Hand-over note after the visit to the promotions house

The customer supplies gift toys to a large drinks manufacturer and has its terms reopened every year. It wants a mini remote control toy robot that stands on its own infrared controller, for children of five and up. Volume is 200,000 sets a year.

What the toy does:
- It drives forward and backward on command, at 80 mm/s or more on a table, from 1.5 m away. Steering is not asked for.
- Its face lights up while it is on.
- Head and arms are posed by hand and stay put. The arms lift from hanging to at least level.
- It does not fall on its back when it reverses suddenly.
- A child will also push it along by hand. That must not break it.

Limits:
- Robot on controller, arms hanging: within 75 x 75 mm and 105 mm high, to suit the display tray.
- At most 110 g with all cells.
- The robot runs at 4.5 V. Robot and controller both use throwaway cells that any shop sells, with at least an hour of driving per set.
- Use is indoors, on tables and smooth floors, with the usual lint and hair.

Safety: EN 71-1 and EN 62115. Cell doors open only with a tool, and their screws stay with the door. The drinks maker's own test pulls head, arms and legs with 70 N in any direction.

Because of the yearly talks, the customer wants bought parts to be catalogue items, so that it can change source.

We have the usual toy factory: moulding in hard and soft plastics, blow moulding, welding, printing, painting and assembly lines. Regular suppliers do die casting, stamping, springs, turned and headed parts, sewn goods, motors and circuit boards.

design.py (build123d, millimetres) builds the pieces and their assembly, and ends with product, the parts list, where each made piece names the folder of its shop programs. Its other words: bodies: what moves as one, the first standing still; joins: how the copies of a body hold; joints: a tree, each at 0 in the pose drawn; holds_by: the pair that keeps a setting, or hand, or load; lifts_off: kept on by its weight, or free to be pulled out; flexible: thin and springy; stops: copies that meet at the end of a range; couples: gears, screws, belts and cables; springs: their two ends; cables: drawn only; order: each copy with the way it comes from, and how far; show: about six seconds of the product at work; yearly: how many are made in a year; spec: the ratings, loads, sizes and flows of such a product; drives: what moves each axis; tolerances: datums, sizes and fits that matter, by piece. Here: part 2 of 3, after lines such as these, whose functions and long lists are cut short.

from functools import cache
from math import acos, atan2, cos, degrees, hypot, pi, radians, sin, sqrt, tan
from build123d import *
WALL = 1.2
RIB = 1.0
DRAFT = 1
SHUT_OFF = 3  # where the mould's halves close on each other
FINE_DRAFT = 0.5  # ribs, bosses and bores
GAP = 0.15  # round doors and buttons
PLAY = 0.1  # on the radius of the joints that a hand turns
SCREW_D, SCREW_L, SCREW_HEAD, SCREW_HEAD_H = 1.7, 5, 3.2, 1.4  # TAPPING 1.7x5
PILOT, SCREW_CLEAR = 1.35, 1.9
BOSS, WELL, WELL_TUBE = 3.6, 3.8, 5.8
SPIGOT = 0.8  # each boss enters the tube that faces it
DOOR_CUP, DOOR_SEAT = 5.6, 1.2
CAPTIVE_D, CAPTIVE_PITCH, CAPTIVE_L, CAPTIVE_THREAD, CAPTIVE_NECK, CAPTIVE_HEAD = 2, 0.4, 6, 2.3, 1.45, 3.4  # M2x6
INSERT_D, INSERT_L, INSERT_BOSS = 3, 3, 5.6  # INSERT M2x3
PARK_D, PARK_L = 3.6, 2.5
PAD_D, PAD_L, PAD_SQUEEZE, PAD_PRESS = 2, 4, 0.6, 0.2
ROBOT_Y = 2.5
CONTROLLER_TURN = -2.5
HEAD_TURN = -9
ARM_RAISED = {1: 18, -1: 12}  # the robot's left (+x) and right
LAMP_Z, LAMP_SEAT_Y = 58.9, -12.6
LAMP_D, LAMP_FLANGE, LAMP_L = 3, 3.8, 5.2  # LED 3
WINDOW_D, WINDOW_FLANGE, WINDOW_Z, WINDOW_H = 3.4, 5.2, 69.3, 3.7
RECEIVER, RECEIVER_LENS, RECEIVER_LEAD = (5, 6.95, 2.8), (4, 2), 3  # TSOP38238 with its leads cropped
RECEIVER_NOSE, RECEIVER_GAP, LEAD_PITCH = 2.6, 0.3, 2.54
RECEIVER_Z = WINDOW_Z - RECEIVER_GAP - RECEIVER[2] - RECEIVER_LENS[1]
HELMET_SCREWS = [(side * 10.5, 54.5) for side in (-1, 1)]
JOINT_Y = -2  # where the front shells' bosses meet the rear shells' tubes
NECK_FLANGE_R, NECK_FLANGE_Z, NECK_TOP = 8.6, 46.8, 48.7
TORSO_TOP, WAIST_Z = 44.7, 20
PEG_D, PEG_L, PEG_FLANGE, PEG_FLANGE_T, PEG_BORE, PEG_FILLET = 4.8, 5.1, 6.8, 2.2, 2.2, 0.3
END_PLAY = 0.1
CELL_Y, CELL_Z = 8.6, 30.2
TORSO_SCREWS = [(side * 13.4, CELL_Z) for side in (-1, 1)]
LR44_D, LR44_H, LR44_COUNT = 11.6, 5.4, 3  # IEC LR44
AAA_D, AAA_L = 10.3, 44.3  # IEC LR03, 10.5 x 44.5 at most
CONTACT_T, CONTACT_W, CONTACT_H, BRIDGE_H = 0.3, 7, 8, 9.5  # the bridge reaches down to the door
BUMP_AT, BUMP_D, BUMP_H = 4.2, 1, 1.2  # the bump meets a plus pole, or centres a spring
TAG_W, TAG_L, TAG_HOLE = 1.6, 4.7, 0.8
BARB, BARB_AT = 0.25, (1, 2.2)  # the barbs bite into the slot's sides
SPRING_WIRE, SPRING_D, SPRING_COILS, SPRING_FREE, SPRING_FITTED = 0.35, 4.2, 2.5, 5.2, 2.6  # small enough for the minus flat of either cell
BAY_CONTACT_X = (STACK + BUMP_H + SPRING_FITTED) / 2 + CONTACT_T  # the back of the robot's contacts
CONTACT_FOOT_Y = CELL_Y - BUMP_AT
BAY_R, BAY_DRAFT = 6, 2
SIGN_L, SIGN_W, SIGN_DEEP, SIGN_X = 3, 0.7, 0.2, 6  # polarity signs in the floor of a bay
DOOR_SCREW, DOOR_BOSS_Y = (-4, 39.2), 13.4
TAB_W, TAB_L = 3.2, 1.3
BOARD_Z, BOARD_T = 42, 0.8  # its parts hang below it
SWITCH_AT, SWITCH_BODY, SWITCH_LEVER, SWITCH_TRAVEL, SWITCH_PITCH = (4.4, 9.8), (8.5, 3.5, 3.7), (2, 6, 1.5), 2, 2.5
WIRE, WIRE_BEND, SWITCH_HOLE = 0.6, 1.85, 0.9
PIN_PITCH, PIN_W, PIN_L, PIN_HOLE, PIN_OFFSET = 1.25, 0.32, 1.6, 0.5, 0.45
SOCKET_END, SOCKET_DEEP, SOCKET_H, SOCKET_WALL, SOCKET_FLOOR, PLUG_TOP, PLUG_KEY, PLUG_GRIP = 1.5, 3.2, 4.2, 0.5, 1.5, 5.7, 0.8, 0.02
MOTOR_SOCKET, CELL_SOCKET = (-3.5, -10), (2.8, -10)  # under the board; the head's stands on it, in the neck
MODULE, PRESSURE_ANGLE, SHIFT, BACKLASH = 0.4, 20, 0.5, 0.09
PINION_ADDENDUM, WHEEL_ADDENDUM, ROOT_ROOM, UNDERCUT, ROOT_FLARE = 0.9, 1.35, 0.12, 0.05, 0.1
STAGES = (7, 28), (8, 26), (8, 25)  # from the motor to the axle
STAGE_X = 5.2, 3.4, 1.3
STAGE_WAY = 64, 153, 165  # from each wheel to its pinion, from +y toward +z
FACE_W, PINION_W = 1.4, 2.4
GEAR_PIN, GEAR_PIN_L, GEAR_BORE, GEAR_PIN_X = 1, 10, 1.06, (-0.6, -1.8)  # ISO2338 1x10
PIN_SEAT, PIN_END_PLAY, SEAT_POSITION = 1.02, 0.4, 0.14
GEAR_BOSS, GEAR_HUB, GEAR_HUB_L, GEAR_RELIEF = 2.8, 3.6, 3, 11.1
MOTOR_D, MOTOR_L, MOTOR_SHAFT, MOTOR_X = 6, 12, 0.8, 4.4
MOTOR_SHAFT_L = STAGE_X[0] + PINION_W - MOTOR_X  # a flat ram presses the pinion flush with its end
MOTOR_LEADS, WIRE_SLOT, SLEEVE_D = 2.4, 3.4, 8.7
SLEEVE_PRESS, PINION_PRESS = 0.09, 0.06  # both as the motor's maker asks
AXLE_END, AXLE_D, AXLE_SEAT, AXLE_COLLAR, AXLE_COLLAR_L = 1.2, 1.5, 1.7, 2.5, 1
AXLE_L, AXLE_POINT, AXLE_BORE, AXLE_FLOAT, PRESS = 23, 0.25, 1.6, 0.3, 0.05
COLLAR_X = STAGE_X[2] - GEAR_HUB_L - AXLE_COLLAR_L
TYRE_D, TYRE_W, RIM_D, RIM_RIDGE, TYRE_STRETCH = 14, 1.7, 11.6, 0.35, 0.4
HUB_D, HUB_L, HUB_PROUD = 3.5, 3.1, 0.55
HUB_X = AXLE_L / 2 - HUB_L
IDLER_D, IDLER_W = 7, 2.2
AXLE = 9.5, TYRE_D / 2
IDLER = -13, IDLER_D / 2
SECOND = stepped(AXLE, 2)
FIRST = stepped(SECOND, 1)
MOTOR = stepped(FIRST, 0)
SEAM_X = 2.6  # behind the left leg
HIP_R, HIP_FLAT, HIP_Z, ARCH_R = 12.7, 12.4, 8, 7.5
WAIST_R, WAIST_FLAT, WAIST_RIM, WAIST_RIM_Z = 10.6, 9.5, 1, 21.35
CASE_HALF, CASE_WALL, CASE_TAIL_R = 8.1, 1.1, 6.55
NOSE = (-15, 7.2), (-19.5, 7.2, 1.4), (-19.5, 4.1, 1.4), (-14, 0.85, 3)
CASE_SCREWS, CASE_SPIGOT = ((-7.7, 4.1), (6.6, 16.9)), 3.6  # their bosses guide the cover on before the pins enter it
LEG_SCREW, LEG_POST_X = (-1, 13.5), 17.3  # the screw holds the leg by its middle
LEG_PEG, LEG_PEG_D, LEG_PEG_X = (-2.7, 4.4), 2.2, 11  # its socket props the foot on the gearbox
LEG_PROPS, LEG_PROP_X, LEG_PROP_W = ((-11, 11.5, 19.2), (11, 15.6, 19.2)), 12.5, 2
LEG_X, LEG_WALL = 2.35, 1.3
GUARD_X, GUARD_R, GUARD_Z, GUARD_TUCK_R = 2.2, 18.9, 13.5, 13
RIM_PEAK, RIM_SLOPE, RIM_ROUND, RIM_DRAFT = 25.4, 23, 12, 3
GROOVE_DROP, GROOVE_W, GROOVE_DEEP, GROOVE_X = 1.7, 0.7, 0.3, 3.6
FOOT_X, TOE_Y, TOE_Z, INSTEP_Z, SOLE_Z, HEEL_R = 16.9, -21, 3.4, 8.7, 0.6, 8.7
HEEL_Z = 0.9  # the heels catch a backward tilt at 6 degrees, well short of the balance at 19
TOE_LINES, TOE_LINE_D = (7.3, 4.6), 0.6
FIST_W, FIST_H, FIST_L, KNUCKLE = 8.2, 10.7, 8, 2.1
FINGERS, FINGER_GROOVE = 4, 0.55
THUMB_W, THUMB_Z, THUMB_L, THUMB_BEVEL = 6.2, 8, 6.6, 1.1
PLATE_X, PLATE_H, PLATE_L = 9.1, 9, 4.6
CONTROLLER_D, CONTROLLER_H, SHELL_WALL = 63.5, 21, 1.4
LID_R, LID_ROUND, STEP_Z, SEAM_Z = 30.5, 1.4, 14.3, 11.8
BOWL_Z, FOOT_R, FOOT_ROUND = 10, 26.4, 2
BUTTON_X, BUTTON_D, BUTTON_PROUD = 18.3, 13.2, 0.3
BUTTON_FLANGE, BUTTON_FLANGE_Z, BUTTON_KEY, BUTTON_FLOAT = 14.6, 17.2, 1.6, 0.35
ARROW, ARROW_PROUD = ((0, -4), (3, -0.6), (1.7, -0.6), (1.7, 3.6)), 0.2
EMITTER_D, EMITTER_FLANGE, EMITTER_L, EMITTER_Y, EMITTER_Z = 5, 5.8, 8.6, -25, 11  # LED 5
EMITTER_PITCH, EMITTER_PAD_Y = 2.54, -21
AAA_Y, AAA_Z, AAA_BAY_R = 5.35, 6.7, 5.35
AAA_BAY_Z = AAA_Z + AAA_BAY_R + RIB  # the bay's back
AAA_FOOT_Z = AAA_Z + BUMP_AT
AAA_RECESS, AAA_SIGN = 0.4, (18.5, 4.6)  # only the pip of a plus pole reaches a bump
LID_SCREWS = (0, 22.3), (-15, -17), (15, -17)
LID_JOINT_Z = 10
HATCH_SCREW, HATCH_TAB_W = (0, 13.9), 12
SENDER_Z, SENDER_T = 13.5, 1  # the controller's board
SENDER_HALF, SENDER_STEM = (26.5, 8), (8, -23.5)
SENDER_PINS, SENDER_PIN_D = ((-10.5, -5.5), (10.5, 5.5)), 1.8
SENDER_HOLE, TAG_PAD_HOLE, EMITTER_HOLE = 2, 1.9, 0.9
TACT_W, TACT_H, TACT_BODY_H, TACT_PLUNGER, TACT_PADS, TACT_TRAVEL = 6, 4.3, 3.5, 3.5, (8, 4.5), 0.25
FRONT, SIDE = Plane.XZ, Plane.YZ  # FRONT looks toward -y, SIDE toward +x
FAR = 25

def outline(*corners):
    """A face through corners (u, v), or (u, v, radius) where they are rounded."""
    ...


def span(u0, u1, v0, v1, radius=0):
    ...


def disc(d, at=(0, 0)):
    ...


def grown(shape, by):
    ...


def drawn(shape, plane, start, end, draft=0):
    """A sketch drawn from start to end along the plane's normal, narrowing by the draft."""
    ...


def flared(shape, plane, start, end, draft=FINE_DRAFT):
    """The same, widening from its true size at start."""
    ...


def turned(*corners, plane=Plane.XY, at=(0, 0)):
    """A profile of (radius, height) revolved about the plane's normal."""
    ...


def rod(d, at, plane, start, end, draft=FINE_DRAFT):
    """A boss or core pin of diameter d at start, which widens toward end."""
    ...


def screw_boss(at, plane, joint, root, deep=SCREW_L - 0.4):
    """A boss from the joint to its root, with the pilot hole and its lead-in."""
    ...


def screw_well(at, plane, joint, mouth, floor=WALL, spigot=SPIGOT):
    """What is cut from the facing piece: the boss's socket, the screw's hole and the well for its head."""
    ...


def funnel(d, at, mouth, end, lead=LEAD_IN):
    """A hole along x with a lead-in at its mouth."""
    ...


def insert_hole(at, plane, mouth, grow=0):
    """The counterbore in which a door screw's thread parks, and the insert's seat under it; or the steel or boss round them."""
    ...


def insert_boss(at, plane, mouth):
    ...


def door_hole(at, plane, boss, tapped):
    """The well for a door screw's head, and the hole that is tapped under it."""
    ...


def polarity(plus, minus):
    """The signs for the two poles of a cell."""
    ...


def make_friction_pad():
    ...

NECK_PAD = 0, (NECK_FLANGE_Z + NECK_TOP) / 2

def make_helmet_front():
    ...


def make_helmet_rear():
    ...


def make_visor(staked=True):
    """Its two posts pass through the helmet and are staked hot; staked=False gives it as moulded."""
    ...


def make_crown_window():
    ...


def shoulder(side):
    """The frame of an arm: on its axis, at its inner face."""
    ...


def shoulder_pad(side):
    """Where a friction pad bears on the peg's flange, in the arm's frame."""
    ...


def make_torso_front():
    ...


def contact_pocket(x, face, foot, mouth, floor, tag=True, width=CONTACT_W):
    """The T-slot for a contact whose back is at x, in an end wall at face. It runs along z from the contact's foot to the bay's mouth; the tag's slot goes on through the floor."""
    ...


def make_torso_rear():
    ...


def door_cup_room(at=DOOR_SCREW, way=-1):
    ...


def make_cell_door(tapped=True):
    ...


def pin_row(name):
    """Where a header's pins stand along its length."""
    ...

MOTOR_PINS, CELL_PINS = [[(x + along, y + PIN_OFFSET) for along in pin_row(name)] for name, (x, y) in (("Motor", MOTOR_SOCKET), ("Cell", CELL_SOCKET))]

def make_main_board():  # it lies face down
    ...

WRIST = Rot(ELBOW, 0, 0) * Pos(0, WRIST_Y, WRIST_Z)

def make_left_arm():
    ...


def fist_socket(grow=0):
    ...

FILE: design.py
@cache
def make_left_fist():
    knuckle = Plane((FIST_W - KNUCKLE, -FIST_L, 0), x_dir=(0, 0, 1), z_dir=(1, -0.8, 0))
    with BuildPart(Plane.XY) as fist:
        add(drawn(span(0, FIST_W, -FIST_H / 2, FIST_H / 2, 0.5), FRONT, 0, FIST_L, DRAFT))
        fillet(fist.faces().sort_by(Axis.Y)[0].edges(), 0.4)
        split(bisect_by=knuckle, keep=Keep.BOTTOM)
        for k in range(1, FINGERS):  # grooves between the fingers, over the front and the knuckles
            z, deep = FIST_H * (k / FINGERS - 0.5), FINGER_GROOVE
            add(drawn(outline((-FIST_L - deep, z - 2 * deep), (deep - FIST_L, z), (-FIST_L - deep, z + 2 * deep)), SIDE, -1, FAR), mode=Mode.SUBTRACT)
            along = Plane(knuckle.origin, x_dir=knuckle.z_dir, z_dir=knuckle.z_dir.cross(Vector(0, 0, 1)))
            add(drawn(outline((deep, z - 2 * deep), (-deep, z), (deep, z + 2 * deep)), along, -5, 5), mode=Mode.SUBTRACT)
        with BuildPart(mode=Mode.PRIVATE) as thumb:
            add(drawn(span(0.03, THUMB_W, FIST_H / 2 - 1, THUMB_Z, 0.5), FRONT, 0, THUMB_L, DRAFT))
            chamfer(thumb.faces().sort_by(Axis.Y)[0].edges(), 0.3)
            split(bisect_by=Plane((0, THUMB_BEVEL - THUMB_L, THUMB_Z), z_dir=(0, -1, 1)), keep=Keep.BOTTOM)
        add(thumb.part)
        add(drawn(span(FIST_W - 1, PLATE_X, -PLATE_H / 2, PLATE_H / 2, 0.3), FRONT, 0, PLATE_L, DRAFT))
        add(fist_socket(), mode=Mode.SUBTRACT)
    return fist.part


# ---- Legs
def guard(grow=0):
    """The bulging guard of the left leg, or a surface that far outside it."""
    with BuildPart(Plane.XY) as bulge:
        with BuildSketch(Plane.YZ.offset(GUARD_X)):
            with BuildLine():
                upper = CenterArc((0, GUARD_Z), GUARD_R + grow, 0, 50)
                lower = CenterArc((GUARD_R - GUARD_TUCK_R, GUARD_Z), GUARD_TUCK_R + grow, -62, 62)
                Polyline(upper @ 1, (0, (upper @ 1).Y), (0, (lower @ 0).Y), lower @ 0)
            make_face()
        revolve(axis=Axis((GUARD_X, 0, 0), (0, 0, -1)), revolution_arc=180)
    return bulge.part


def under_rim(drop=0, draft=RIM_DRAFT):
    """All that lies under the guard's rim, which arches from the front over the hip to the back."""
    low = RIM_PEAK - drop - FAR * tan(radians(RIM_SLOPE))
    return drawn(outline((-FAR, -5), (FAR, -5), (FAR, low), (0, RIM_PEAK - drop, RIM_ROUND - drop), (-FAR, low)), SIDE, LEG_X, FAR, draft)


def foot(grow=0):
    """The foot with its rolled toe and the heel that arches over the wheel; its room is open below."""
    toe, top, heel, arch = TOE_Y - grow, INSTEP_Z + grow, AXLE[0] + HEEL_R + grow, AXLE[1] + HEEL_R + grow
    upper = (heel, arch, HEEL_R + grow), (-1, arch, 3), (-9, top), (toe, top, 1.9 + grow)
    lower = ((toe, TOE_Z, 0.6), (IDLER[0] - 1, SOLE_Z, 4), (AXLE[0], SOLE_Z), (heel, HEEL_Z, 0.6)) if not grow else ((toe, -3), (heel, -3))
    with BuildPart(Plane.XY) as shoe:
        add(drawn(outline(*upper, *lower), SIDE, LEG_X, FOOT_X + grow, FINE_DRAFT))
        if not grow:
            add(drawn(outline((FAR, FAR), (-FAR, FAR), (-FAR, TOE_Z + 1.6), *lower[1:3], (FAR, 2 * HEEL_Z - SOLE_Z)), SIDE, LEG_X, FAR, SHUT_OFF), mode=Mode.INTERSECT)
            fillet(shoe.faces().sort_by(Axis.X)[-1].edges(), 0.4)
    return shoe.part


@cache
def make_left_leg():
    with BuildPart(Plane.XY) as groove:
        add(under_rim(GROOVE_DROP, 0))
        add(under_rim(GROOVE_DROP + GROOVE_W, FINE_DRAFT), mode=Mode.SUBTRACT)
        split(bisect_by=SIDE.offset(GROOVE_X))
        add(guard(-GROOVE_DEEP), mode=Mode.SUBTRACT)
    with BuildPart(Plane.XY) as inside:
        add(rod(LEG_PEG_D + 2.1, LEG_PEG, SIDE, CASE_HALF + PLAY, FAR))
        add(rod(WELL_TUBE, LEG_SCREW, SIDE, LEG_POST_X - SPIGOT, FAR))
        for y, low, high in LEG_PROPS:  # ribs that prop the leg on the hips
            add(flared(span(y - WALL / 2, y + WALL / 2, low, high), SIDE, LEG_PROP_X + PLAY, FAR))
        add(guard(-LEG_WALL / 2), mode=Mode.INTERSECT)
        add(rod(LEG_PEG_D + 2.1, LEG_PEG, SIDE, CASE_HALF + PLAY, FOOT_X - WALL / 2))
    with BuildPart(Plane.XY) as leg:
        add(guard())
        add(under_rim(), mode=Mode.INTERSECT)
        add(groove.part, mode=Mode.SUBTRACT)
        add(foot())
        for z in TOE_LINES:
            add(rod(TOE_LINE_D, (TOE_Y - 0.05, z), SIDE, LEG_X + 0.5, FOOT_X + 1), mode=Mode.SUBTRACT)
        add(guard(-LEG_WALL), mode=Mode.SUBTRACT)
        add(foot(-WALL), mode=Mode.SUBTRACT)
        add(inside.part)
        add(screw_well(LEG_SCREW, SIDE, LEG_POST_X, FAR), mode=Mode.SUBTRACT)
        add(rod(LEG_PEG_D + 0.1, LEG_PEG, SIDE, FOOT_X - WALL, CASE_HALF), mode=Mode.SUBTRACT)
    return leg.part


def mirrored(piece):
    with BuildPart(Plane.XY) as other:
        mirror(piece, about=SIDE)
    return other.part


def make_right_arm():
    return mirrored(make_left_arm())


def make_right_fist():
    return mirrored(make_left_fist())


def make_right_leg():
    return mirrored(make_left_leg())


# ---- Chassis and drive
def chassis_body(side, wall=0):
    """The half of hips, waist and gearbox on that side of the seam; with a wall, the room inside."""
    def tier(shape, r):
        with BuildPart(Plane.XY) as slab:
            add(drawn(shape, SIDE, SEAM_X, side * (r + 0.5), FINE_DRAFT))
            add(Rot(0, 0, 180 if side > 0 else 0) * rod(2 * r, (0, 0), Plane.XY, 0, FAR, 0), mode=Mode.INTERSECT)
        return slab.part

    with BuildSketch(Plane.XY) as hips:
        add(span(wall - HIP_FLAT, HIP_FLAT - wall, HIP_Z + wall, WAIST_Z - 0.05 - wall))
        add(disc(2 * (ARCH_R + wall), AXLE), mode=Mode.SUBTRACT)
        add(span(AXLE[0], FAR, 0, AXLE[1] + ARCH_R + wall), mode=Mode.SUBTRACT)
    tail, belly = AXLE[0] + CASE_TAIL_R, AXLE[1] - CASE_TAIL_R
    case = outline((-9, HIP_Z + 0.3), (-13.3, HIP_Z + 0.3), *NOSE, (tail, belly, CASE_TAIL_R - 0.2), (tail, 12, 4), (HIP_FLAT - 1, 15.5), (-9, 15.5))
    throat, flat, top = HIP_FLAT - 2.3 - wall, WAIST_FLAT - wall, WAIST_RIM_Z + RIB + 0.05
    with BuildPart(Plane.XY) as body:
        add(tier(hips.sketch, HIP_R - wall))
        add(drawn(grown(case, -wall), SIDE, SEAM_X, side * (CASE_HALF - wall), FINE_DRAFT))
        add(tier(span(-flat, flat, WAIST_Z - 3, top - wall if wall else top - 0.5), WAIST_R - wall))
        if wall:
            add(drawn(span(-throat, throat - 1, HIP_Z - 2, WAIST_Z - 3), SIDE, SEAM_X, side * (CASE_HALF - wall), FINE_DRAFT))
        else:
            add(tier(span(-flat - WAIST_RIM, flat + WAIST_RIM, WAIST_RIM_Z - 0.05, top + 0.1), WAIST_R + WAIST_RIM))
    return body.part


def chassis_half(side):
    """Shell, axle bearings, and the post, peg and seats for the leg."""
    with BuildPart(Plane.XY) as half:
        add(chassis_body(side))
        for y, low, high in LEG_PROPS:
            add(flared(span(y - LEG_PROP_W / 2, y + LEG_PROP_W / 2, low, high), SIDE, side * LEG_PROP_X, side * 3))
        add(chassis_body(side, CASE_WALL), mode=Mode.SUBTRACT)
        add(rod(GEAR_RELIEF, AXLE, SIDE, STAGE_X[2] + FACE_W / 2 + side * FACE_W, SEAM_X - side * 0.1), mode=Mode.SUBTRACT)  # the wall is eased round the axle gear
        mouth = CASE_HALF - 2.5 if side > 0 else COLLAR_X - AXLE_FLOAT  # the case's long bearings hold the axles upright, on their collars, while the cover goes on
        for at in (AXLE, IDLER):
            add(rod(HUB_D, at, SIDE, mouth, side * (CASE_HALF - 0.5)))
            add(funnel(AXLE_BORE, at, mouth, side * FAR, 0.5 if side > 0 else 0.2), mode=Mode.SUBTRACT)
            if side < 0:
                add(rod(AXLE_BORE, at, SIDE, 2 - CASE_HALF, mouth), mode=Mode.SUBTRACT)
        add(screw_boss(LEG_SCREW, SIDE, side * LEG_POST_X, side * (HIP_R - 0.6)))
        r, tip = LEG_PEG_D / 2, side * LEG_PEG_X
        add(turned((0, tip), (r - 0.3, tip), (r, tip - side * 0.4), (r + 0.04, side * (CASE_HALF - 0.5)), (0, side * (CASE_HALF - 0.5)), plane=SIDE, at=LEG_PEG))
    return half.part


def wire_slot(grow=0):
    half = WIRE_SLOT / 2 + grow
    return flared(span(MOTOR[0] - half, MOTOR[0] + half, MOTOR[1], FAR), SIDE, CASE_WALL - WAIST_R + 0.1, MOTOR_X, SHUT_OFF)


def make_gearbox_case():  # the robot's right half: it takes the motor, pins and gears
    sleeve_end, floor = SEAM_X, MOTOR_X - MOTOR_L
    with BuildPart(Plane.XY) as inside:
        add(rod(SLEEVE_D, MOTOR, SIDE, sleeve_end, -FAR))
        add(flared(Pos(*FIRST) * Rot(0, 0, STAGE_WAY[0]) * span(0, MOTOR_D / 2, -RIB, RIB), SIDE, sleeve_end - 0.2, -FAR))  # ties the first pin's boss to the sleeve
        add(flared(span(MOTOR[0], CASE_SCREWS[1][0] - 1, CASE_SCREWS[1][1] - 0.4, CASE_SCREWS[1][1] + 1), SIDE, sleeve_end - 0.2, -FAR))  # and the sleeve to the rear screw's boss
        for at, stage in ((FIRST, 1), (SECOND, 2)):
            add(rod(GEAR_BOSS, at, SIDE, STAGE_X[stage - 1] - PINION_W - END_PLAY, -FAR))
        for at in CASE_SCREWS:
            add(screw_boss(at, SIDE, CASE_HALF - CASE_WALL, -FAR, 9))
        for (y, z), drop in zip(CASE_SCREWS, (BOSS, BOSS / 2 + 0.6)):  # a web ties each boss to the wall under it
            add(flared(span(y - BOSS / 2 + 0.1, y + BOSS / 2 - 0.1, z - drop, z - PILOT / 2 - 0.3), SIDE, SEAM_X - 0.2, -FAR))
        add(drawn(span(-FAR, FAR, -1, FAR), SIDE, SEAM_X, -2 * FAR) - chassis_body(-1, CASE_WALL / 2), mode=Mode.SUBTRACT)
    with BuildPart(Plane.XY) as case:
        add(chassis_half(-1))
        add(inside.part)
        r, grip, seat = MOTOR_D / 2, (MOTOR_D - SLEEVE_PRESS) / 2, floor + MOTOR_L / 2  # the wire slot splits the sleeve
        add(turned((0, floor - 2), (r - 0.8, floor - 2), (r - 0.75, floor), (grip, floor), (grip, (floor + seat) / 2), (grip + 0.035, seat), (r + 0.15, seat + 0.6), (r + 0.2, sleeve_end + 0.1), (0, sleeve_end + 0.1), plane=SIDE, at=MOTOR), mode=Mode.SUBTRACT)
        add(wire_slot(), mode=Mode.SUBTRACT)
        for at, x, face in zip((FIRST, SECOND), GEAR_PIN_X, STAGE_X):  # each pin is caught between two blind holes
            add(funnel(PIN_SEAT, at, face - PINION_W - END_PLAY, x, 0.2), mode=Mode.SUBTRACT)
    return case.part


def make_gearbox_cover():  # the robot's left half
    face, thrust = CASE_HALF - CASE_WALL, STAGE_X[0] + FACE_W + 2 * END_PLAY
    with BuildPart(Plane.XY) as inside:
        add(rod(GEAR_BOSS, FIRST, SIDE, thrust, FAR))
        add(rod(1.4, (SECOND[0] + 1.7, SECOND[1] - 0.5), SIDE, STAGE_X[1] + FACE_W + 2 * END_PLAY, FAR))  # backs the second gear
        add(flared(span(MOTOR[0] - 0.6, MOTOR[0] + 0.6, MOTOR[1] + 2.3, FAR), SIDE, MOTOR_X + GAP, FAR))  # backs the motor
        for at in CASE_SCREWS:
            add(rod(WELL_TUBE - 0.2, at, SIDE, face - CASE_SPIGOT, FAR))
        add(chassis_body(1, CASE_WALL / 2), mode=Mode.INTERSECT)
    with BuildPart(Plane.XY) as cover:
        add(chassis_half(1))
        add(inside.part)
        add(rod(GEAR_BOSS, SECOND, SIDE, CASE_HALF + 1.2, face + 0.3))  # closes the second pin's hole
        for at in CASE_SCREWS:
            add(screw_well(at, SIDE, face, FAR, CASE_WALL, CASE_SPIGOT), mode=Mode.SUBTRACT)
        for at, x, mouth in zip((FIRST, SECOND), GEAR_PIN_X, (thrust, face)):
            add(funnel(GEAR_BORE, at, mouth, x + GEAR_PIN_L + PIN_END_PLAY), mode=Mode.SUBTRACT)
    return cover.part


def teeth(count, shift):
    """An involute gear with a tooth on +x. A pinion is shifted outward and undercut for its wheel's tips; a wheel gives the backlash, and has flared roots."""
    angle, pitch = radians(PRESSURE_ANGLE), MODULE * count / 2
    own, mate, backlash, flare = (PINION_ADDENDUM, WHEEL_ADDENDUM, 0, -UNDERCUT) if shift > 0 else (WHEEL_ADDENDUM, PINION_ADDENDUM, BACKLASH, ROOT_FLARE)
    base, tip, root = pitch * cos(angle), pitch + MODULE * (own + shift), pitch - MODULE * (mate - shift) - ROOT_ROOM
    involute = lambda a: tan(a) - a
    thick = MODULE * (pi / 2 + 2 * shift * tan(angle)) - backlash
    half = lambda r: thick / (2 * pitch) + involute(angle) - involute(acos(min(base / r, 1))) + flare / root * (r < base)
    spot = lambda r, way, n=0: (r * cos(2 * pi * n / count + way * half(r)), r * sin(2 * pi * n / count + way * half(r)))
    with BuildLine(Plane.XY) as tooth:
        for way in (-1, 1):
            ThreePointArc(*[spot(r, way) for r in (base, (base + tip) / 2, tip)])
            Line(spot(root, way), spot(base, way))
        Line(spot(tip, -1), spot(tip, 1))
        Line(spot(root, 1), spot(root, -1, 1))
    with BuildSketch(Plane.XY) as gear:
        make_face([edge.rotate(Axis.Z, 360 * k / count) for k in range(count) for edge in tooth.edges()])
    return gear.sketch


def bore(d, start, end, lead=0.15):
    """A hole with a lead-in at both mouths."""
    return turned((0, start), (d / 2 + lead, start), (d / 2, start + 2 * lead), (d / 2, end - 2 * lead), (d / 2 + lead, end), (0, end))


def make_motor_pinion():
    with BuildPart(Plane.XY) as pinion:
        extrude(teeth(STAGES[0][0], SHIFT), PINION_W)
        add(bore(MOTOR_SHAFT - PINION_PRESS, 0, PINION_W, 0.1), mode=Mode.SUBTRACT)
    return pinion.part


def compound_gear(stage):
    """That stage's wheel, standing on z = 0, with the next stage's pinion under it."""
    with BuildPart(Plane.XY) as gear:
        extrude(teeth(STAGES[stage][1], -SHIFT), FACE_W)
        extrude(teeth(STAGES[stage + 1][0], SHIFT), PINION_W, dir=(0, 0, -1))
        add(bore(GEAR_BORE, -PINION_W, FACE_W, 0.08), mode=Mode.SUBTRACT)
    return gear.part


def make_first_gear():
    return compound_gear(0)


def make_second_gear():
    return compound_gear(1)


def make_axle_gear():
    with BuildPart(Plane.XY) as gear:
        extrude(teeth(STAGES[2][1], -SHIFT), FACE_W)
        add(rod(GEAR_HUB, (0, 0), Plane.XY, -GEAR_HUB_L, 0, DRAFT))
        add(bore(AXLE_SEAT - PRESS, -GEAR_HUB_L, FACE_W), mode=Mode.SUBTRACT)
    return gear.part


def axle_profile():
    """(radius, x) from end to end."""
    end, journal, seat, collar, tip = AXLE_END / 2, AXLE_D / 2, AXLE_SEAT / 2, AXLE_COLLAR / 2, AXLE_L / 2
    stub = [(journal, HUB_X), (end, HUB_X + 0.3), (end, tip - AXLE_POINT), (end - AXLE_POINT, tip), (0, tip)]
    hub, face = COLLAR_X + AXLE_COLLAR_L, STAGE_X[2] + FACE_W
    return [*[(r, -x) for r, x in stub[::-1]], (journal, COLLAR_X), (collar, COLLAR_X), (collar, hub), (seat, hub), (seat, face), (journal, face + 0.3), *stub]


def make_axle():  # knurled under both wheels and the gear
    with BuildPart(Plane.XY) as axle:
        with BuildSketch(Plane.XZ):
            add(outline(*axle_profile()))
        revolve(axis=Axis.Z)
    return axle.part


def ridge(r, middle):
    """The ridge round the rim, and the groove in the tyre that it keeps from walking off."""
    return (r, middle - 0.45), (r + RIM_RIDGE, middle - 0.15), (r + RIM_RIDGE, middle + 0.15), (r, middle + 0.45)


def make_wheel():
    back, rim = HUB_L - TYRE_W, RIM_D / 2
    with BuildPart(Plane.XY) as wheel:
        with BuildSketch(Plane.XZ):
            add(outline((0, 0), (HUB_D / 2, 0), (HUB_D / 2 + 0.1, back, 0.3), (rim, back, 0.15), *ridge(rim, HUB_L - TYRE_W / 2), (rim, HUB_L, 0.15), (0, HUB_L)))
        revolve(axis=Axis.Z)
        add(bore(AXLE_END - PRESS, 0, HUB_L), mode=Mode.SUBTRACT)
    return wheel.part


def make_tyre():
    with BuildPart(Plane.XY) as tyre:
        with BuildSketch(Plane.XZ):
            inner = (RIM_D - TYRE_STRETCH) / 2
            add(outline((inner, 0), (TYRE_D / 2, 0, 0.4), (TYRE_D / 2, TYRE_W, 0.4), (inner, TYRE_W), *ridge(inner, TYRE_W / 2)[::-1]))
        revolve(axis=Axis.Z)
    return tyre.part


def make_idler():
    r, top = IDLER_D / 2, HUB_PROUD + IDLER_W
    with BuildPart(Plane.XY) as idler:
        with BuildSketch(Plane.XZ):
            add(outline((0, 0), (HUB_D / 2 - 0.2, 0), (HUB_D / 2, HUB_PROUD), (r, HUB_PROUD, 0.4), (r, top, 0.4), (HUB_D / 2, top), (HUB_D / 2 - 0.05, HUB_L), (0, HUB_L)))
        revolve(axis=Axis.Z)
        add(bore(AXLE_END - PRESS, 0, HUB_L), mode=Mode.SUBTRACT)
    return idler.part


# ---- Cell contacts: the plate lies on z = 0 with its foot at x = 0, and its bump rises toward the cell
def contact_corners(half, tag):
    edge = [(0, half, 0.3), (BARB_AT[0], half), (BARB_AT[1], half + BARB), (BARB_AT[1] + 0.1, half), (CONTACT_H if tag else BRIDGE_H, half, 0.5)]
    plate = [(x, -y, *r) for x, y, *r in edge] + edge[::-1]
    return plate + [(0, TAG_W / 2, 0.2), (-TAG_L, TAG_W / 2, 0.5), (-TAG_L, -TAG_W / 2, 0.5), (0, -TAG_W / 2, 0.2)] * tag


def contact(bumps, tag):
    with BuildPart(Plane.XY) as plate:
        with BuildSketch():
            add(outline(*contact_corners(bumps[-1] + CONTACT_W / 2, tag)))
            if tag:
                add(disc(TAG_HOLE, (1 - TAG_L, 0)), mode=Mode.SUBTRACT)
        extrude(amount=CONTACT_T)
        for z, mode in ((CONTACT_T, Mode.ADD), (0, Mode.SUBTRACT)):
            with Locations(*[(BUMP_AT, y, z) for y in bumps]):
                Cone(BUMP_D / 2 + BUMP_H, BUMP_D / 2, BUMP_H, align=(Align.CENTER, Align.CENTER, Align.MIN), mode=mode)
    return plate.part


def make_cell_spring():  # on the contact at each minus pole
    with BuildPart(Plane.XY) as spring:
        with BuildSketch():
            Circle(SPRING_D / 2)
            Circle(SPRING_D / 2 - SPRING_WIRE, mode=Mode.SUBTRACT)
        extrude(amount=SPRING_FITTED)
    return spring.part


def make_cell_contact():
    return contact([0], True)


def make_bridge_contact():  # puts the two AAA cells in series
    return contact([-AAA_Y, AAA_Y], False)


# ---- Controller
RIM_R = CONTROLLER_D / 2
BUTTONS = [(side * BUTTON_X, 0) for side in (-1, 1)]
CONTACT_X = (AAA_L + BUMP_H + SPRING_FITTED) / 2 + CONTACT_T  # the back of the controller's contacts
AAA_END = CONTACT_X - CONTACT_T - BUMP_H - AAA_RECESS
AAA_SIDE = AAA_Y + AAA_BAY_R


def lid_skin(grow=0):
    r, top, step = LID_R + grow, CONTROLLER_H + grow, STEP_Z + grow
    shoulder_r = r + (CONTROLLER_H - STEP_Z) * tan(radians(2))
    rim = [(shoulder_r, step), (RIM_R + grow - 0.08, step - 0.2, 0.5 if not grow else 0.2)]
    return turned((0, SEAM_Z), (0, top), (r, top, max(LID_ROUND + grow, 0.5)), *rim, (RIM_R + grow, SEAM_Z))


def bowl_skin(grow=0):
    return turned((0, -grow), (FOOT_R + grow * 0.7, -grow, FOOT_ROUND + grow), (RIM_R + grow - 0.15, BOWL_Z, 4 + grow), (RIM_R + grow, SEAM_Z), (0, SEAM_Z))


def emitter_notch(grow=0):
    r = EMITTER_D / 2 + 0.05 + grow
    with BuildSketch(Plane.XY) as notch:
        add(outline((-r, EMITTER_Z - r, r - 0.1), (r, EMITTER_Z - r, r - 0.1), (r + 0.1, SEAM_Z), (-r - 0.1, SEAM_Z)))
        add(disc(2 * r, (0, EMITTER_Z)))
    return drawn(notch.sketch, FRONT, 1.05 - EMITTER_Y, 2 * FAR)


def make_controller_top():
    ceiling = CONTROLLER_H - SHELL_WALL / 2
    with BuildPart(Plane.XY) as top:
        add(lid_skin())
        add(lid_skin(-SHELL_WALL), mode=Mode.SUBTRACT)
        for at in BUTTONS:  # a collar guides each button, which floats under it so that it never preloads its switch
            add(rod(BUTTON_D + 2 * GAP + 2 * RIB, at, Plane.XY, BUTTON_FLANGE_Z + RIB + BUTTON_FLOAT, ceiling, DRAFT))
            add(rod(BUTTON_D + 2 * GAP - 0.05, at, Plane.XY, CONTROLLER_H + 1, BUTTON_FLANGE_Z), mode=Mode.SUBTRACT)
            key = at[0] - (BUTTON_D / 2 + GAP + 0.1) * (1 if at[0] > 0 else -1)
            add(flared(span(key, key - 1.1 * (1 if at[0] > 0 else -1), -BUTTON_KEY / 2 + 0.15, BUTTON_KEY / 2 - 0.15), Plane.XY, BUTTON_FLANGE_Z - 0.6, ceiling))  # key
        for at in LID_SCREWS:
            add(screw_boss(at, Plane.XY, LID_JOINT_Z, ceiling, CONTROLLER_H - SHELL_WALL - LID_JOINT_Z))
        for at in SENDER_PINS:  # these hold the board down
            add(rod(SENDER_PIN_D + 2, at, Plane.XY, SENDER_Z + SENDER_T + GAP, ceiling))
            add(rod(SENDER_PIN_D + 0.15, at, Plane.XY, CONTROLLER_H - SHELL_WALL, SENDER_Z), mode=Mode.SUBTRACT)
        add(emitter_notch(), mode=Mode.SUBTRACT)
    return top.part


def aaa_room(grow=0, half=AAA_END):
    """The bay for two AAA cells side by side, or the block round it."""
    wide, back, lean = AAA_SIDE + grow, AAA_Z + AAA_BAY_R - 0.1 + grow, 13 * tan(radians(BAY_DRAFT))
    trough = outline((-wide - lean + 0.1, -1), (0.1 - wide, back, 4 + grow), (wide - 0.1, back, 4 + grow), (wide + lean - 0.1, -1))
    with BuildPart(Plane.XY) as room:
        add(drawn(trough, SIDE, -2 * FAR, 2 * FAR))
        add(flared(span(-half, half, -FAR, FAR), Plane.XY, back + 1, -2), mode=Mode.INTERSECT)
    return room.part


def hatch_outline(grow=0):
    with BuildSketch(Plane.XY) as hatch:
        add(span(-RIM_R, RIM_R, -AAA_SIDE - 0.2 - grow, AAA_SIDE + 0.2 + grow))
        with Locations((HATCH_SCREW[0], HATCH_SCREW[1] - 2)):
            SlotCenterToCenter(4, DOOR_CUP + 2 * grow, rotation=90)
    return hatch.sketch


def hatch_slot():
    """The core's way through the bay's wall, which leaves a lip for the door's tab."""
    half = HATCH_TAB_W / 2 + 0.4
    return flared(span(-half, half, -AAA_SIDE - TAB_L - 0.9, 0.2 - AAA_SIDE), Plane.XY, SHELL_WALL, AAA_BAY_Z + 1, SHUT_OFF)


HATCH_BOSS_Z = SCREW_HEAD_H + 0.2 + DOOR_SEAT


def aaa_pockets():
    """T-slots for the two single contacts at +x and the bridge at -x."""
    single = contact_pocket(CONTACT_X, AAA_END, AAA_FOOT_Z, -1, AAA_BAY_Z + 1)
    bridge = contact_pocket(CONTACT_X, AAA_END, AAA_FOOT_Z, -1, 0, False, CONTACT_W + 2 * AAA_Y)
    return [Pos(0, -AAA_Y) * single, Pos(0, AAA_Y) * single, Rot(0, 0, 180) * bridge]


def make_controller_bottom():
    with BuildPart(Plane.XY) as inside:
        add(aaa_room(RIB + 0.1, CONTACT_X + RIB + 0.15))
        add(drawn(hatch_outline(RIB + GAP), Plane.XY, 0, 2 * WALL, DRAFT))  # the door's frame
        add(rod(DOOR_CUP + 2 * RIB + 0.3, HATCH_SCREW, Plane.XY, HATCH_BOSS_Z + RIB, 0))
        add(insert_boss(HATCH_SCREW, Plane.XY, HATCH_BOSS_Z))
        for at in LID_SCREWS:
            add(rod(WELL_TUBE, at, Plane.XY, LID_JOINT_Z + SPIGOT, 0))
        cheek, back = EMITTER_FLANGE / 2 + 0.3, EMITTER_Y + GAP  # a cradle behind the emitter's flange takes a knock off its leads
        add(flared(span(-cheek - RIB, cheek + RIB, back, back + WALL), Plane.XY, EMITTER_Z - 0.6, 0))
        for side in (-1, 1):
            add(flared(span(side * cheek, side * (cheek + RIB), -RIM_R, back + WALL), Plane.XY, EMITTER_Z - 0.6, 0))
        add(rod(3 * RIM_R, (0, 0), Plane.XY, -3, SEAM_Z, 0) - bowl_skin(-SHELL_WALL / 2), mode=Mode.SUBTRACT)
    with BuildPart(Plane.XY) as bottom:
        add(bowl_skin())
        add(bowl_skin(-SHELL_WALL), mode=Mode.SUBTRACT)
        add(inside.part)
        for at in SENDER_PINS:  # the board's seats and pins, and a pad under each switch
            pin, top = SENDER_PIN_D / 2, SENDER_Z + SENDER_T + 1.5
            add(turned((0, AAA_BAY_Z - 0.5), (pin + 1, AAA_BAY_Z - 0.5), (pin + 0.95, SENDER_Z), (pin, SENDER_Z), (pin, top - 0.3), (pin - 0.3, top), (0, top), at=at))
        for at in BUTTONS:
            add(rod(3, at, Plane.XY, SENDER_Z, AAA_BAY_Z - 0.5, DRAFT))
        add(flared(hatch_outline(GAP), Plane.XY, WALL, -1), mode=Mode.SUBTRACT)
        add(aaa_room(), mode=Mode.SUBTRACT)
        divider = outline((-2.2, AAA_BAY_Z - 0.6), (-0.5, AAA_Z + 2.7), (0.5, AAA_Z + 2.7), (2.2, AAA_BAY_Z - 0.6))
        for x in (-AAA_L / 3, AAA_L / 3):  # these keep the cells apart
            add(drawn(divider, SIDE, x - RIB / 2, x + RIB / 2))
        add(flared(door_cup_room(HATCH_SCREW), Plane.XY, HATCH_BOSS_Z, -1), mode=Mode.SUBTRACT)
        add(insert_hole(HATCH_SCREW, Plane.XY, HATCH_BOSS_Z), mode=Mode.SUBTRACT)
        for side in (-1, 1):
            x, y = [side * size for size in AAA_SIGN]
            add(drawn(polarity((x, y), (-x, y)), Plane.XY, AAA_Z, AAA_Z + AAA_BAY_R - 0.1 + SIGN_DEEP), mode=Mode.SUBTRACT)
        add(hatch_slot(), mode=Mode.SUBTRACT)
        add(aaa_pockets(), mode=Mode.SUBTRACT)
        for at in LID_SCREWS:
            add(screw_well(at, Plane.XY, LID_JOINT_Z, -1), mode=Mode.SUBTRACT)
        add(emitter_notch(), mode=Mode.SUBTRACT)
    return bottom.part


def make_controller_door(tapped=True):
    edge, half = -AAA_SIDE - 0.2, HATCH_TAB_W / 2
    tab = outline((edge + 0.03, WALL / 2), (edge + 1.5, WALL / 2), (edge + 1.4, SHELL_WALL + RIB + 0.1), (edge - TAB_L + 0.2, SHELL_WALL + RIB + 0.1), (edge - TAB_L + 0.2, SHELL_WALL + 0.2), (edge + 0.01, SHELL_WALL + 0.1))
    with BuildPart(Plane.XY) as door:
        add(flared(hatch_outline(-0.02), Plane.XY, 0, WALL, DRAFT))
        add(bowl_skin(), mode=Mode.INTERSECT)
        add(rod(DOOR_CUP - 0.15, HATCH_SCREW, Plane.XY, HATCH_BOSS_Z, WALL / 2))
        add(drawn(tab, SIDE, -half, half))
        add(door_hole(HATCH_SCREW, Plane.XY, HATCH_BOSS_Z, tapped), mode=Mode.SUBTRACT)
    return door.part


def make_button():
    r, top = BUTTON_D / 2, CONTROLLER_H + BUTTON_PROUD - BUTTON_FLANGE_Z
    stem = SENDER_Z + SENDER_T + TACT_H - BUTTON_FLANGE_Z
    with BuildPart(Plane.XY) as button:
        with BuildSketch(Plane.XZ):
            add(outline((r - RIB, 0), (BUTTON_FLANGE / 2, 0), (BUTTON_FLANGE / 2 - 0.02, RIB), (r, RIB), (r - 0.06, top, 0.5), (0, top),
                        (0, stem), (1.1, stem), (1.2, top - WALL), (r - RIB - 0.1, top - WALL, 0.3)))
        revolve(axis=Axis.Z)
        add(drawn(outline(*ARROW, *[(-x, y) for x, y in ARROW[:0:-1]]), Plane.XY, top - 0.1, top + ARROW_PROUD))
        add(drawn(span(-BUTTON_FLANGE, -r - 0.05, -BUTTON_KEY / 2, BUTTON_KEY / 2), Plane.XY, -1, RIB + 1), mode=Mode.SUBTRACT)  # keyway
    return button.part


TAG_PADS = [(CONTACT_X - CONTACT_T / 2, side * AAA_Y) for side in (1, -1)]  # plus, minus
EMITTER_PADS = [(side * EMITTER_PITCH / 2, EMITTER_PAD_Y) for side in (-1, 1)]  # cathode, anode


def make_controller_board():
    (wide, deep), (stem, front) = SENDER_HALF, SENDER_STEM
    right = [(stem, front, 1), (stem, -deep, 1), (wide, -deep, 1), (wide, deep, 1)]
    with BuildPart(Plane.XY) as board:
        with BuildSketch():
            add(outline(*right, *[(-x, y, r) for x, y, r in right[::-1]]))
            for spots, d in ((SENDER_PINS, SENDER_HOLE), (TAG_PADS, TAG_PAD_HOLE), (EMITTER_PADS, EMITTER_HOLE)):
                with Locations(*spots):
                    Circle(d / 2, mode=Mode.SUBTRACT)
        extrude(amount=SENDER_T)
    return board.part


# ---- Bought parts
def pan_head_screw(head, *shank):
    with BuildPart(Plane.XY) as screw:
        add(turned(*shank, (head / 2, 0), (head / 2, SCREW_HEAD_H, 0.7), (0, SCREW_HEAD_H)))
        with Locations((0, 0, SCREW_HEAD_H)):
            for turn in (0, 90):
                Box(1.7, 0.4, 1.6, rotation=(0, 0, turn), mode=Mode.SUBTRACT)
    return screw.part


def make_screw():
    return pan_head_screw(SCREW_HEAD, (0, -SCREW_L), (0.15, -SCREW_L), (SCREW_D / 2, 0.8 * SCREW_D - SCREW_L), (SCREW_D / 2, 0))


def make_captive_screw():
    r, neck, start = CAPTIVE_D / 2, CAPTIVE_NECK / 2, CAPTIVE_THREAD - CAPTIVE_L
    return pan_head_screw(CAPTIVE_HEAD, (0, -CAPTIVE_L), (r - 0.2, -CAPTIVE_L), (r, 0.2 - CAPTIVE_L), (r, start), (neck, start), (neck, 0))

def make_insert():
    with BuildPart(Plane.XY) as insert:
        Cylinder(INSERT_D / 2, INSERT_L, align=(Align.CENTER, Align.CENTER, Align.MAX))
        Hole(CAPTIVE_D / 2)
    return insert.part


def socket_outline(name, inset=0):
    half = pin_row(name)[-1] + SOCKET_END - inset
    return span(-half, half, inset - SOCKET_DEEP / 2, SOCKET_DEEP / 2 - inset)


def plug_nose(name):
    """The part of a plug that enters its socket. Its key runs in a slot of the shroud."""
    with BuildSketch(Plane.XY) as nose:
        add(socket_outline(name, SOCKET_WALL))
        add(span(-PLUG_KEY / 2, PLUG_KEY / 2, 0, SOCKET_DEEP / 2))
    return nose.sketch


def make_socket(name):
    with BuildPart(Plane.XY) as socket:
        extrude(socket_outline(name), SOCKET_H)
        add(drawn(plug_nose(name), Plane.XY, SOCKET_FLOOR, SOCKET_H), mode=Mode.SUBTRACT)
        with Locations(*[(x, -PIN_OFFSET) for x in pin_row(name)]):
            Box(PIN_W, PIN_W, PIN_L, align=(Align.CENTER, Align.CENTER, Align.MAX))
    return socket.part


def make_plug(name):
    with BuildPart(Plane.XY) as plug:
        add(drawn(grown(plug_nose(name), PLUG_GRIP), Plane.XY, SOCKET_FLOOR, PLUG_TOP - RIB))
        add(drawn(socket_outline(name), Plane.XY, PLUG_TOP - RIB, PLUG_TOP))
    return plug.part


def make_gear_pin():
    with BuildPart(Plane.XY) as pin:
        Cylinder(GEAR_PIN / 2, GEAR_PIN_L, align=(Align.CENTER, Align.CENTER, Align.MIN))
        chamfer(pin.edges().filter_by(GeomType.CIRCLE), 0.1)
    return pin.part


def make_motor_can():
    r = MOTOR_D / 2
    with BuildPart(Plane.XY) as can:
        add(turned((0, 0.4 - MOTOR_L), (r - 0.5, 0.4 - MOTOR_L), (r - 0.5, -MOTOR_L), (r, -MOTOR_L), (r, 0, 0.4), (1.1, 0), (1.1, 0.5), (0, 0.5)))
        with Locations((0, 0, 0.5)):
            Hole(MOTOR_SHAFT / 2 + 0.03, MOTOR_L - 1.5)
    return can.part


def make_motor_shaft():
    with BuildPart(Plane.XY) as shaft:
        with Locations((0, 0, MOTOR_SHAFT_L)):
            Cylinder(MOTOR_SHAFT / 2, MOTOR_SHAFT_L + MOTOR_L - 3, align=(Align.CENTER, Align.CENTER, Align.MAX))
        chamfer(shaft.edges().group_by(Axis.Z)[-1], 0.1)
    return shaft.part


def make_lr44_cell():
    r = LR44_D / 2
    with BuildPart(Plane.XY) as cell:  # plus can on top
        add(turned((0, 0), (r - 1.3, 0), (r - 1.2, 0.3), (r, 0.4, 0.4), (r, LR44_H, 0.3), (0, LR44_H)))
    return cell.part


def make_aaa_cell():
    r = AAA_D / 2
    with BuildPart(Plane.XY) as cell:
        add(turned((0, 0), (r, 0, 0.5), (r, AAA_L - 1.2, 0.5), (1.85, AAA_L - 1.2), (1.85, AAA_L), (0, AAA_L)))
    return cell.part


def lamp_body(d, flange, length):
    return turned((0, 0), (flange / 2, 0), (flange / 2, 1), (d / 2, 1), (d / 2, length, d / 2 - 0.15), (0, length))


def make_lamp():
    with BuildPart(Plane.XY) as lamp:
        add(lamp_body(LAMP_D, LAMP_FLANGE, LAMP_L))
        with Locations(*[(side * EMITTER_PITCH / 2, 0, -2) for side in (-1, 1)]):
            Box(0.5, 0.5, 4)
    return lamp.part


def make_emitter():  # its leads are bent up into the board
    back, up = EMITTER_Y - EMITTER_PAD_Y, SENDER_Z + SENDER_T + 0.8 - EMITTER_Z
    lead = outline((-0.25, 0), (-0.25, back - 0.25, 1), (up, back - 0.25), (up, back + 0.25), (0.25, back + 0.25, 0.5), (0.25, 0))
    with BuildPart(Plane.XY) as emitter:
        add(lamp_body(EMITTER_D, EMITTER_FLANGE, EMITTER_L))
        for x, _ in EMITTER_PADS:
            add(drawn(lead, SIDE, x - 0.25, x + 0.25))
    return emitter.part


def make_receiver():
    (wide, long, thick), (lens, rise) = RECEIVER, RECEIVER_LENS
    with BuildPart(Plane.XY) as receiver:
        with Locations((0, long / 2 - RECEIVER_NOSE, thick / 2)):
            Box(wide, long, thick)
        add(turned((0, thick), (lens / 2, thick), (lens / 2, thick + rise, rise - 0.1), (0, thick + rise)))
        with Locations(*[(k * LEAD_PITCH, long - RECEIVER_NOSE + RECEIVER_LEAD / 2, thick / 2) for k in (-1, 0, 1)]):
            Box(0.5, RECEIVER_LEAD, 0.4)
    return receiver.part


def make_switch_body():
    long, deep, high = SWITCH_BODY
    with BuildPart(Plane.XY) as body:
        with Locations((0, 0, high / 2)):
            Box(long, deep, high)
        with Locations((0, -deep / 2, high / 2)):
            Box(SWITCH_LEVER[0] + SWITCH_TRAVEL, 2, SWITCH_LEVER[2] + 0.2, mode=Mode.SUBTRACT)
        with Locations(*[(k * SWITCH_PITCH, 0, -0.8) for k in (-1, 0, 1)]):
            Box(0.6, 0.4, 1.6)
    return body.part


def make_switch_lever():
    wide, long, high = SWITCH_LEVER
    with BuildPart(Plane.XY) as lever:
        with Locations((-SWITCH_TRAVEL / 2, 0.95 - SWITCH_BODY[1] / 2, SWITCH_BODY[2] / 2)):
            Box(wide, long + 0.95, high, align=(Align.CENTER, Align.MAX, Align.CENTER))
    return lever.part


def make_tact_body():
    side, (across, along) = TACT_W / 2, TACT_PADS
    leg = [(side - 0.3, 1), (side - 0.3, 1.3), (side + 0.7, 1.3), (side + 0.7, 0.3), (across / 2 + 0.5, 0.3), (across / 2 + 0.5, 0), (side + 0.4, 0), (side + 0.4, 1)]
    with BuildPart(Plane.XY) as body:
        Box(TACT_W, TACT_W, TACT_BODY_H, align=(Align.CENTER, Align.CENTER, Align.MIN))
        with Locations((0, 0, TACT_BODY_H)):
            Hole(TACT_PLUNGER / 2 + 0.1, 0.8 + TACT_TRAVEL)
        for y in (-along / 2, along / 2):
            for way in (-1, 1):
                add(drawn(outline(*[(way * x, z) for x, z in leg]), FRONT, y - 0.35, y + 0.35))
    return body.part


def make_tact_plunger():
    with BuildPart(Plane.XY) as plunger:
        with Locations((0, 0, TACT_H)):
            Cylinder(TACT_PLUNGER / 2, TACT_H - TACT_BODY_H + 0.8, align=(Align.CENTER, Align.CENTER, Align.MAX))
        chamfer(plunger.faces().sort_by(Axis.Z)[-1].edges(), 0.15)
    return plunger.part


# ---- Where the pieces stand
CONTROLLER = Rot(0, 0, CONTROLLER_TURN)
ROBOT = Pos(0, ROBOT_Y, CONTROLLER_H)
HEAD = ROBOT * Rot(0, 0, HEAD_TURN)
ARM = {side: ROBOT * shoulder(side) * Rot(-ARM_RAISED[side], 0, 0) for side in (1, -1)}
BOARD = ROBOT * Pos(0, 0, BOARD_Z) * Rot(180, 0, 0)
SWITCH = BOARD * Pos(SWITCH_AT[0], -SWITCH_AT[1], BOARD_T)
TACTS = [CONTROLLER * Pos(*at, SENDER_Z + SENDER_T) for at in BUTTONS]


def toward(way, *at, across=None):
    """A place whose z points that way."""
    return Plane(at, x_dir=across or ((0, 1, 0) if way[0] else (1, 0, 0)), z_dir=way).location


def on_shaft(centre, x, turn=0, side=1):
    return ROBOT * toward((side, 0, 0), x, *centre) * Rot(0, 0, turn)


def meshed(stage, wheel_turn):
    """How far a stage's pinion is turned to mesh with its wheel."""
    pinion, wheel = STAGES[stage]
    return STAGE_WAY[stage] + 180 - (180 - wheel * (STAGE_WAY[stage] - wheel_turn)) / pinion


SECOND_TURN = meshed(2, 0)
FIRST_TURN = meshed(1, SECOND_TURN)
PINION_TURN = meshed(0, FIRST_TURN)
UP, DOWN, LEFT, RIGHT, AHEAD, BACK = [0, 0, 1], [0, 0, -1], [1, 0, 0], [-1, 0, 0], [0, -1, 0], [0, 1, 0]
ROBOT_CONTACTS = [ROBOT * toward((-side, 0, 0), side * BAY_CONTACT_X, CONTACT_FOOT_Y, CELL_Z) for side in (1, -1)]  # plus, minus
PAD_HEEL = PAD_L - PAD_SQUEEZE
PADS = [ROBOT * shoulder(side) * toward(AHEAD, shoulder_pad(side)[0], PEG_FLANGE / 2 + PAD_HEEL, 0) for side in (1, -1)] + [HEAD * toward(AHEAD, 0, NECK_FLANGE_R + PAD_HEEL, NECK_PAD[1])]
SENDER_CONTACTS = [CONTROLLER * toward(RIGHT, CONTACT_X, y, AAA_FOOT_Z, across=DOWN) for _, y in TAG_PADS]
BRIDGE = CONTROLLER * toward(LEFT, -CONTACT_X, 0, AAA_FOOT_Z, across=DOWN)
SPRINGS = [place * Pos(BUMP_AT, y, CONTACT_T) for place, y in ((ROBOT_CONTACTS[1], 0), (SENDER_CONTACTS[1], 0), (BRIDGE, AAA_Y))]
MINUS_POLE = CONTACT_T + SPRING_FITTED  # from a contact's back
DOOR_BOSSES = CONTROLLER * toward(DOWN, *HATCH_SCREW, HATCH_BOSS_Z), ROBOT * toward(BACK, DOOR_SCREW[0], DOOR_BOSS_Y, DOOR_SCREW[1])
SOCKETS = {"Head": ROBOT * toward(UP, 0, 0, BOARD_Z, across=BACK), **{name: BOARD * Pos(x, -y, BOARD_T) for name, (x, y) in (("Motor", MOTOR_SOCKET), ("Cell", CELL_SOCKET))}}

if __name__ == "__main__":
    screw, gear_pin, axle, wheel, tyre, idler = make_screw(), make_gear_pin(), make_axle(), make_wheel(), make_tyre(), make_idler()
    captive_screw, cell_contact, lr44_cell, aaa_cell = make_captive_screw(), make_cell_contact(), make_lr44_cell(), make_aaa_cell()
    insert, cell_spring = make_insert(), make_cell_spring()
    button, tact_body, tact_plunger, friction_pad = make_button(), make_tact_body(), make_tact_plunger(), make_friction_pad()
    assembly = Compound(children=[
        CONTROLLER * make_controller_bottom(),  # Controller bottom-1
        CONTROLLER * make_controller_top(),  # Controller top-1
        CONTROLLER * make_controller_door(),  # Controller door-1
        CONTROLLER * Pos(0, 0, SENDER_Z) * make_controller_board(),  # Controller board-1
        CONTROLLER * toward(AHEAD, 0, EMITTER_Y, EMITTER_Z) * make_emitter(),  # Infrared emitter-1
        *[place * tact_body for place in TACTS],  # Tact switch
        *[place * tact_plunger for place in TACTS],  # Tact plunger
        *[CONTROLLER * Pos(*at, BUTTON_FLANGE_Z) * Rot(0, 0, 0 if at[0] > 0 else 180) * button for at in BUTTONS],  # Arrow button
        *[place * cell_contact for place in ROBOT_CONTACTS + SENDER_CONTACTS],  # Cell contact
        BRIDGE * make_bridge_contact(),  # Bridge contact-1
        *[place * cell_spring for place in SPRINGS],  # Cell spring
        *[CONTROLLER * toward((side, 0, 0), side * (MINUS_POLE - CONTACT_X), side * AAA_Y, AAA_Z) * aaa_cell for side in (1, -1)],  # AAA cell
        *[CONTROLLER * toward(DOWN, *at, LID_JOINT_Z - WALL) * screw for at in LID_SCREWS],  # Controller screw
        *[place * Pos(0, 0, -PARK_L) * insert for place in DOOR_BOSSES],  # Door insert
        *[place * Pos(0, 0, DOOR_SEAT) * captive_screw for place in DOOR_BOSSES],  # Door screw
        ROBOT * make_gearbox_case(),  # Gearbox case-1
        ROBOT * make_gearbox_cover(),  # Gearbox cover-1
        *[on_shaft(at, CASE_HALF) * screw for at in CASE_SCREWS],  # Gearbox screw
        on_shaft(MOTOR, MOTOR_X) * make_motor_can(),  # Motor-1
        on_shaft(MOTOR, MOTOR_X) * make_motor_shaft(),  # Motor shaft-1
        on_shaft(MOTOR, STAGE_X[0], PINION_TURN) * make_motor_pinion(),  # Motor pinion-1
        on_shaft(FIRST, STAGE_X[0], FIRST_TURN) * make_first_gear(),  # First gear-1
        on_shaft(SECOND, STAGE_X[1], SECOND_TURN) * make_second_gear(),  # Second gear-1
        on_shaft(AXLE, STAGE_X[2]) * make_axle_gear(),  # Axle gear-1
        *[on_shaft(at, x) * gear_pin for at, x in zip((FIRST, SECOND), GEAR_PIN_X)],  # Gear pin
        *[on_shaft(at, 0) * axle for at in (AXLE, IDLER)],  # Axle
        *[on_shaft(AXLE, side * HUB_X, side=side) * wheel for side in (1, -1)],  # Drive wheel
        *[on_shaft(AXLE, side * (AXLE_L / 2 - TYRE_W), side=side) * tyre for side in (1, -1)],  # Tyre
        *[on_shaft(IDLER, side * HUB_X, side=side) * idler for side in (1, -1)],  # Idler wheel
        ROBOT * make_left_leg(),  # Left leg-1
        ROBOT * make_right_leg(),  # Right leg-1
        *[on_shaft(LEG_SCREW, side * (LEG_POST_X + WALL), side=side) * screw for side in (1, -1)],  # Leg screw
        ROBOT * make_torso_front(),  # Torso front-1
        ROBOT * make_torso_rear(),  # Torso rear-1
        *[ROBOT * toward(BACK, x, JOINT_Y + WALL, z) * screw for x, z in TORSO_SCREWS],  # Torso screw
        BOARD * make_main_board(),  # Main board-1
        SWITCH * make_switch_body(),  # Power switch-1
        SWITCH * make_switch_lever(),  # Switch lever-1
        SOCKETS["Head"] * make_socket("Head"),  # Head socket-1
        SOCKETS["Head"] * make_plug("Head"),  # Head plug-1
        SOCKETS["Motor"] * make_socket("Motor"),  # Motor socket-1
        SOCKETS["Motor"] * make_plug("Motor"),  # Motor plug-1
        SOCKETS["Cell"] * make_socket("Cell"),  # Cell socket-1
        SOCKETS["Cell"] * make_plug("Cell"),  # Cell plug-1
        *[ROBOT * toward(LEFT, k * LR44_H + MINUS_POLE - BAY_CONTACT_X, CELL_Y, CELL_Z) * lr44_cell for k in range(LR44_COUNT)],  # LR44 cell
        ROBOT * make_cell_door(),  # Cell door-1
        *[place * friction_pad for place in PADS],  # Friction pad
        ARM[1] * make_left_arm(),  # Left arm-1
        ARM[-1] * make_right_arm(),  # Right arm-1
        ARM[1] * WRIST * make_left_fist(),  # Left fist-1
        ARM[-1] * WRIST * make_right_fist(),  # Right fist-1
        HEAD * make_helmet_front(),  # Helmet front-1
        HEAD * make_helmet_rear(),  # Helmet rear-1
        *[HEAD * toward(BACK, x, JOINT_Y + WALL, z) * screw for x, z in HELMET_SCREWS],  # Helmet screw
        HEAD * make_visor(),  # Visor-1
        HEAD * toward(AHEAD, 0, LAMP_SEAT_Y + 1, LAMP_Z) * make_lamp(),  # Eye LED-1
        HEAD * Pos(0, 0, WINDOW_Z) * make_crown_window(),  # Crown window-1
        HEAD * Pos(0, 0, RECEIVER_Z) * make_receiver(),  # Infrared receiver-1
    ])


def spot(frame, *at):
    return [round(v, 3) for v in (frame * Pos(*at)).position]


def way(frame, *along):
    return [round(a - b, 4) for a, b in zip((frame * Pos(*along)).position, frame.position)]


def copies(name, *numbers):
    return [f"{name}-{k}" for k in numbers]


def moulded(folder, material, finish, **more):
    return {"folder": folder, "material": material, "finish": finish, **more}


def shaft(name, centre):
    return {"name": name, "type": "hinge", "on": "robot", "moves": name, "at": spot(ROBOT, 0, *centre), "axis": LEFT}


def gauged(at, d, **more):
    return {"at": [round(v, 3) for v in at], "d": round(d, 2), "size": [-0.045, 0.045], **more}


def wire(colour, *points):
    """Each point: body, its frame, place and direction."""
    return {"d": WIRE, "finish": f"{colour} plastic", "through": [[body, spot(frame, *at), way(frame, *along)] for body, frame, at, along in points]}


def plugged(name, way):
    """The end of a wire in that way of a plug, counted from 0."""
    return "robot", SOCKETS[name], (pin_row(name)[way], -PIN_OFFSET, PLUG_TOP), DOWN


def head_wire(colour, way, start, *slack):
    """From a lead in the helmet, through a loop of slack, down the neck into the head's plug."""
    return wire(colour, ("head", HEAD, start, BACK), *[("head", HEAD, at, along) for at, along in slack], plugged("Head", way))


def receiver_wire(colour, way):
    """Seen on its lens with the leads down, the receiver's pins are signal, minus, plus: its plus lies toward -x."""
    x, (y, z) = (way - 1) * LEAD_PITCH, RECEIVER_TIP
    return head_wire(colour, way, (x, y, z), ((x, y + 5, z - 6), DOWN), ((x, 5, LAMP_Z - 3), AHEAD), ((x / 2, pin_row("Head")[way], LAMP_Z - 7), DOWN))


def lamp_wire(colour, way, side):
    x = side * EMITTER_PITCH / 2
    return head_wire(colour, way, (x, LAMP_SEAT_Y + 5, LAMP_Z), ((x, 9, LAMP_Z), BACK), ((x, 13.5, LAMP_Z - 3.5), DOWN), ((x, 9, LAMP_Z - 7), AHEAD))


def motor_wire(colour, way, side):
    y, end = MOTOR[0] + side * MOTOR_LEADS / 2, MOTOR_X - MOTOR_L + 0.4
    bend = [("robot", ROBOT, (end - WIRE_BEND * sin(a), y, MOTOR[1] + WIRE_BEND * (1 - cos(a))), (-cos(a), 0, sin(a))) for a in (0, pi / 4, pi / 2)]
    return wire(colour, *bend, ("robot", ROBOT, (end - WIRE_BEND, y, WAIST_RIM_Z + 2), UP), ("robot", ROBOT, (*MOTOR_PINS[way], CELL_Z + 2), UP), plugged("Motor", way))


def cell_wire(colour, way, side):
    tag = side * (BAY_CONTACT_X - CONTACT_T / 2), CONTACT_FOOT_Y - TAG_L + 0.3, CELL_Z
    return wire(colour, ("robot", ROBOT, tag, AHEAD), ("robot", ROBOT, (side * 8, -6, CELL_Z - 2), (-side, -1, 0)), ("robot", ROBOT, (*CELL_PINS[way], CELL_Z + 2), UP), plugged("Cell", way))


def put(names, toward, travel, frame=ROBOT):
    return {"put": [names] if isinstance(names, str) else names, "from": way(frame, *toward), "travel": travel}


def group(name, first, *steps):
    return {"group": name, "steps": [{"put": [first] if isinstance(first, str) else first}, *steps]}


def hooked(name, frame, edge, angle, *path):
    """A door whose tab is hooked in first, and which is then swung shut."""
    return {"put": [name], "turn": {"at": spot(frame, *edge), "axis": way(frame, *LEFT), "angle": angle}, "path": [way(frame, *move) for move in path]}


SIDES = {1: "Left", -1: "Right"}
BUTTON_NAMES = "reverse button", "forward button"  # the forward arrow points the way the emitter does
RECEIVER_TIP = RECEIVER[1] - RECEIVER_NOSE + RECEIVER_LEAD, RECEIVER_Z + RECEIVER[2] / 2
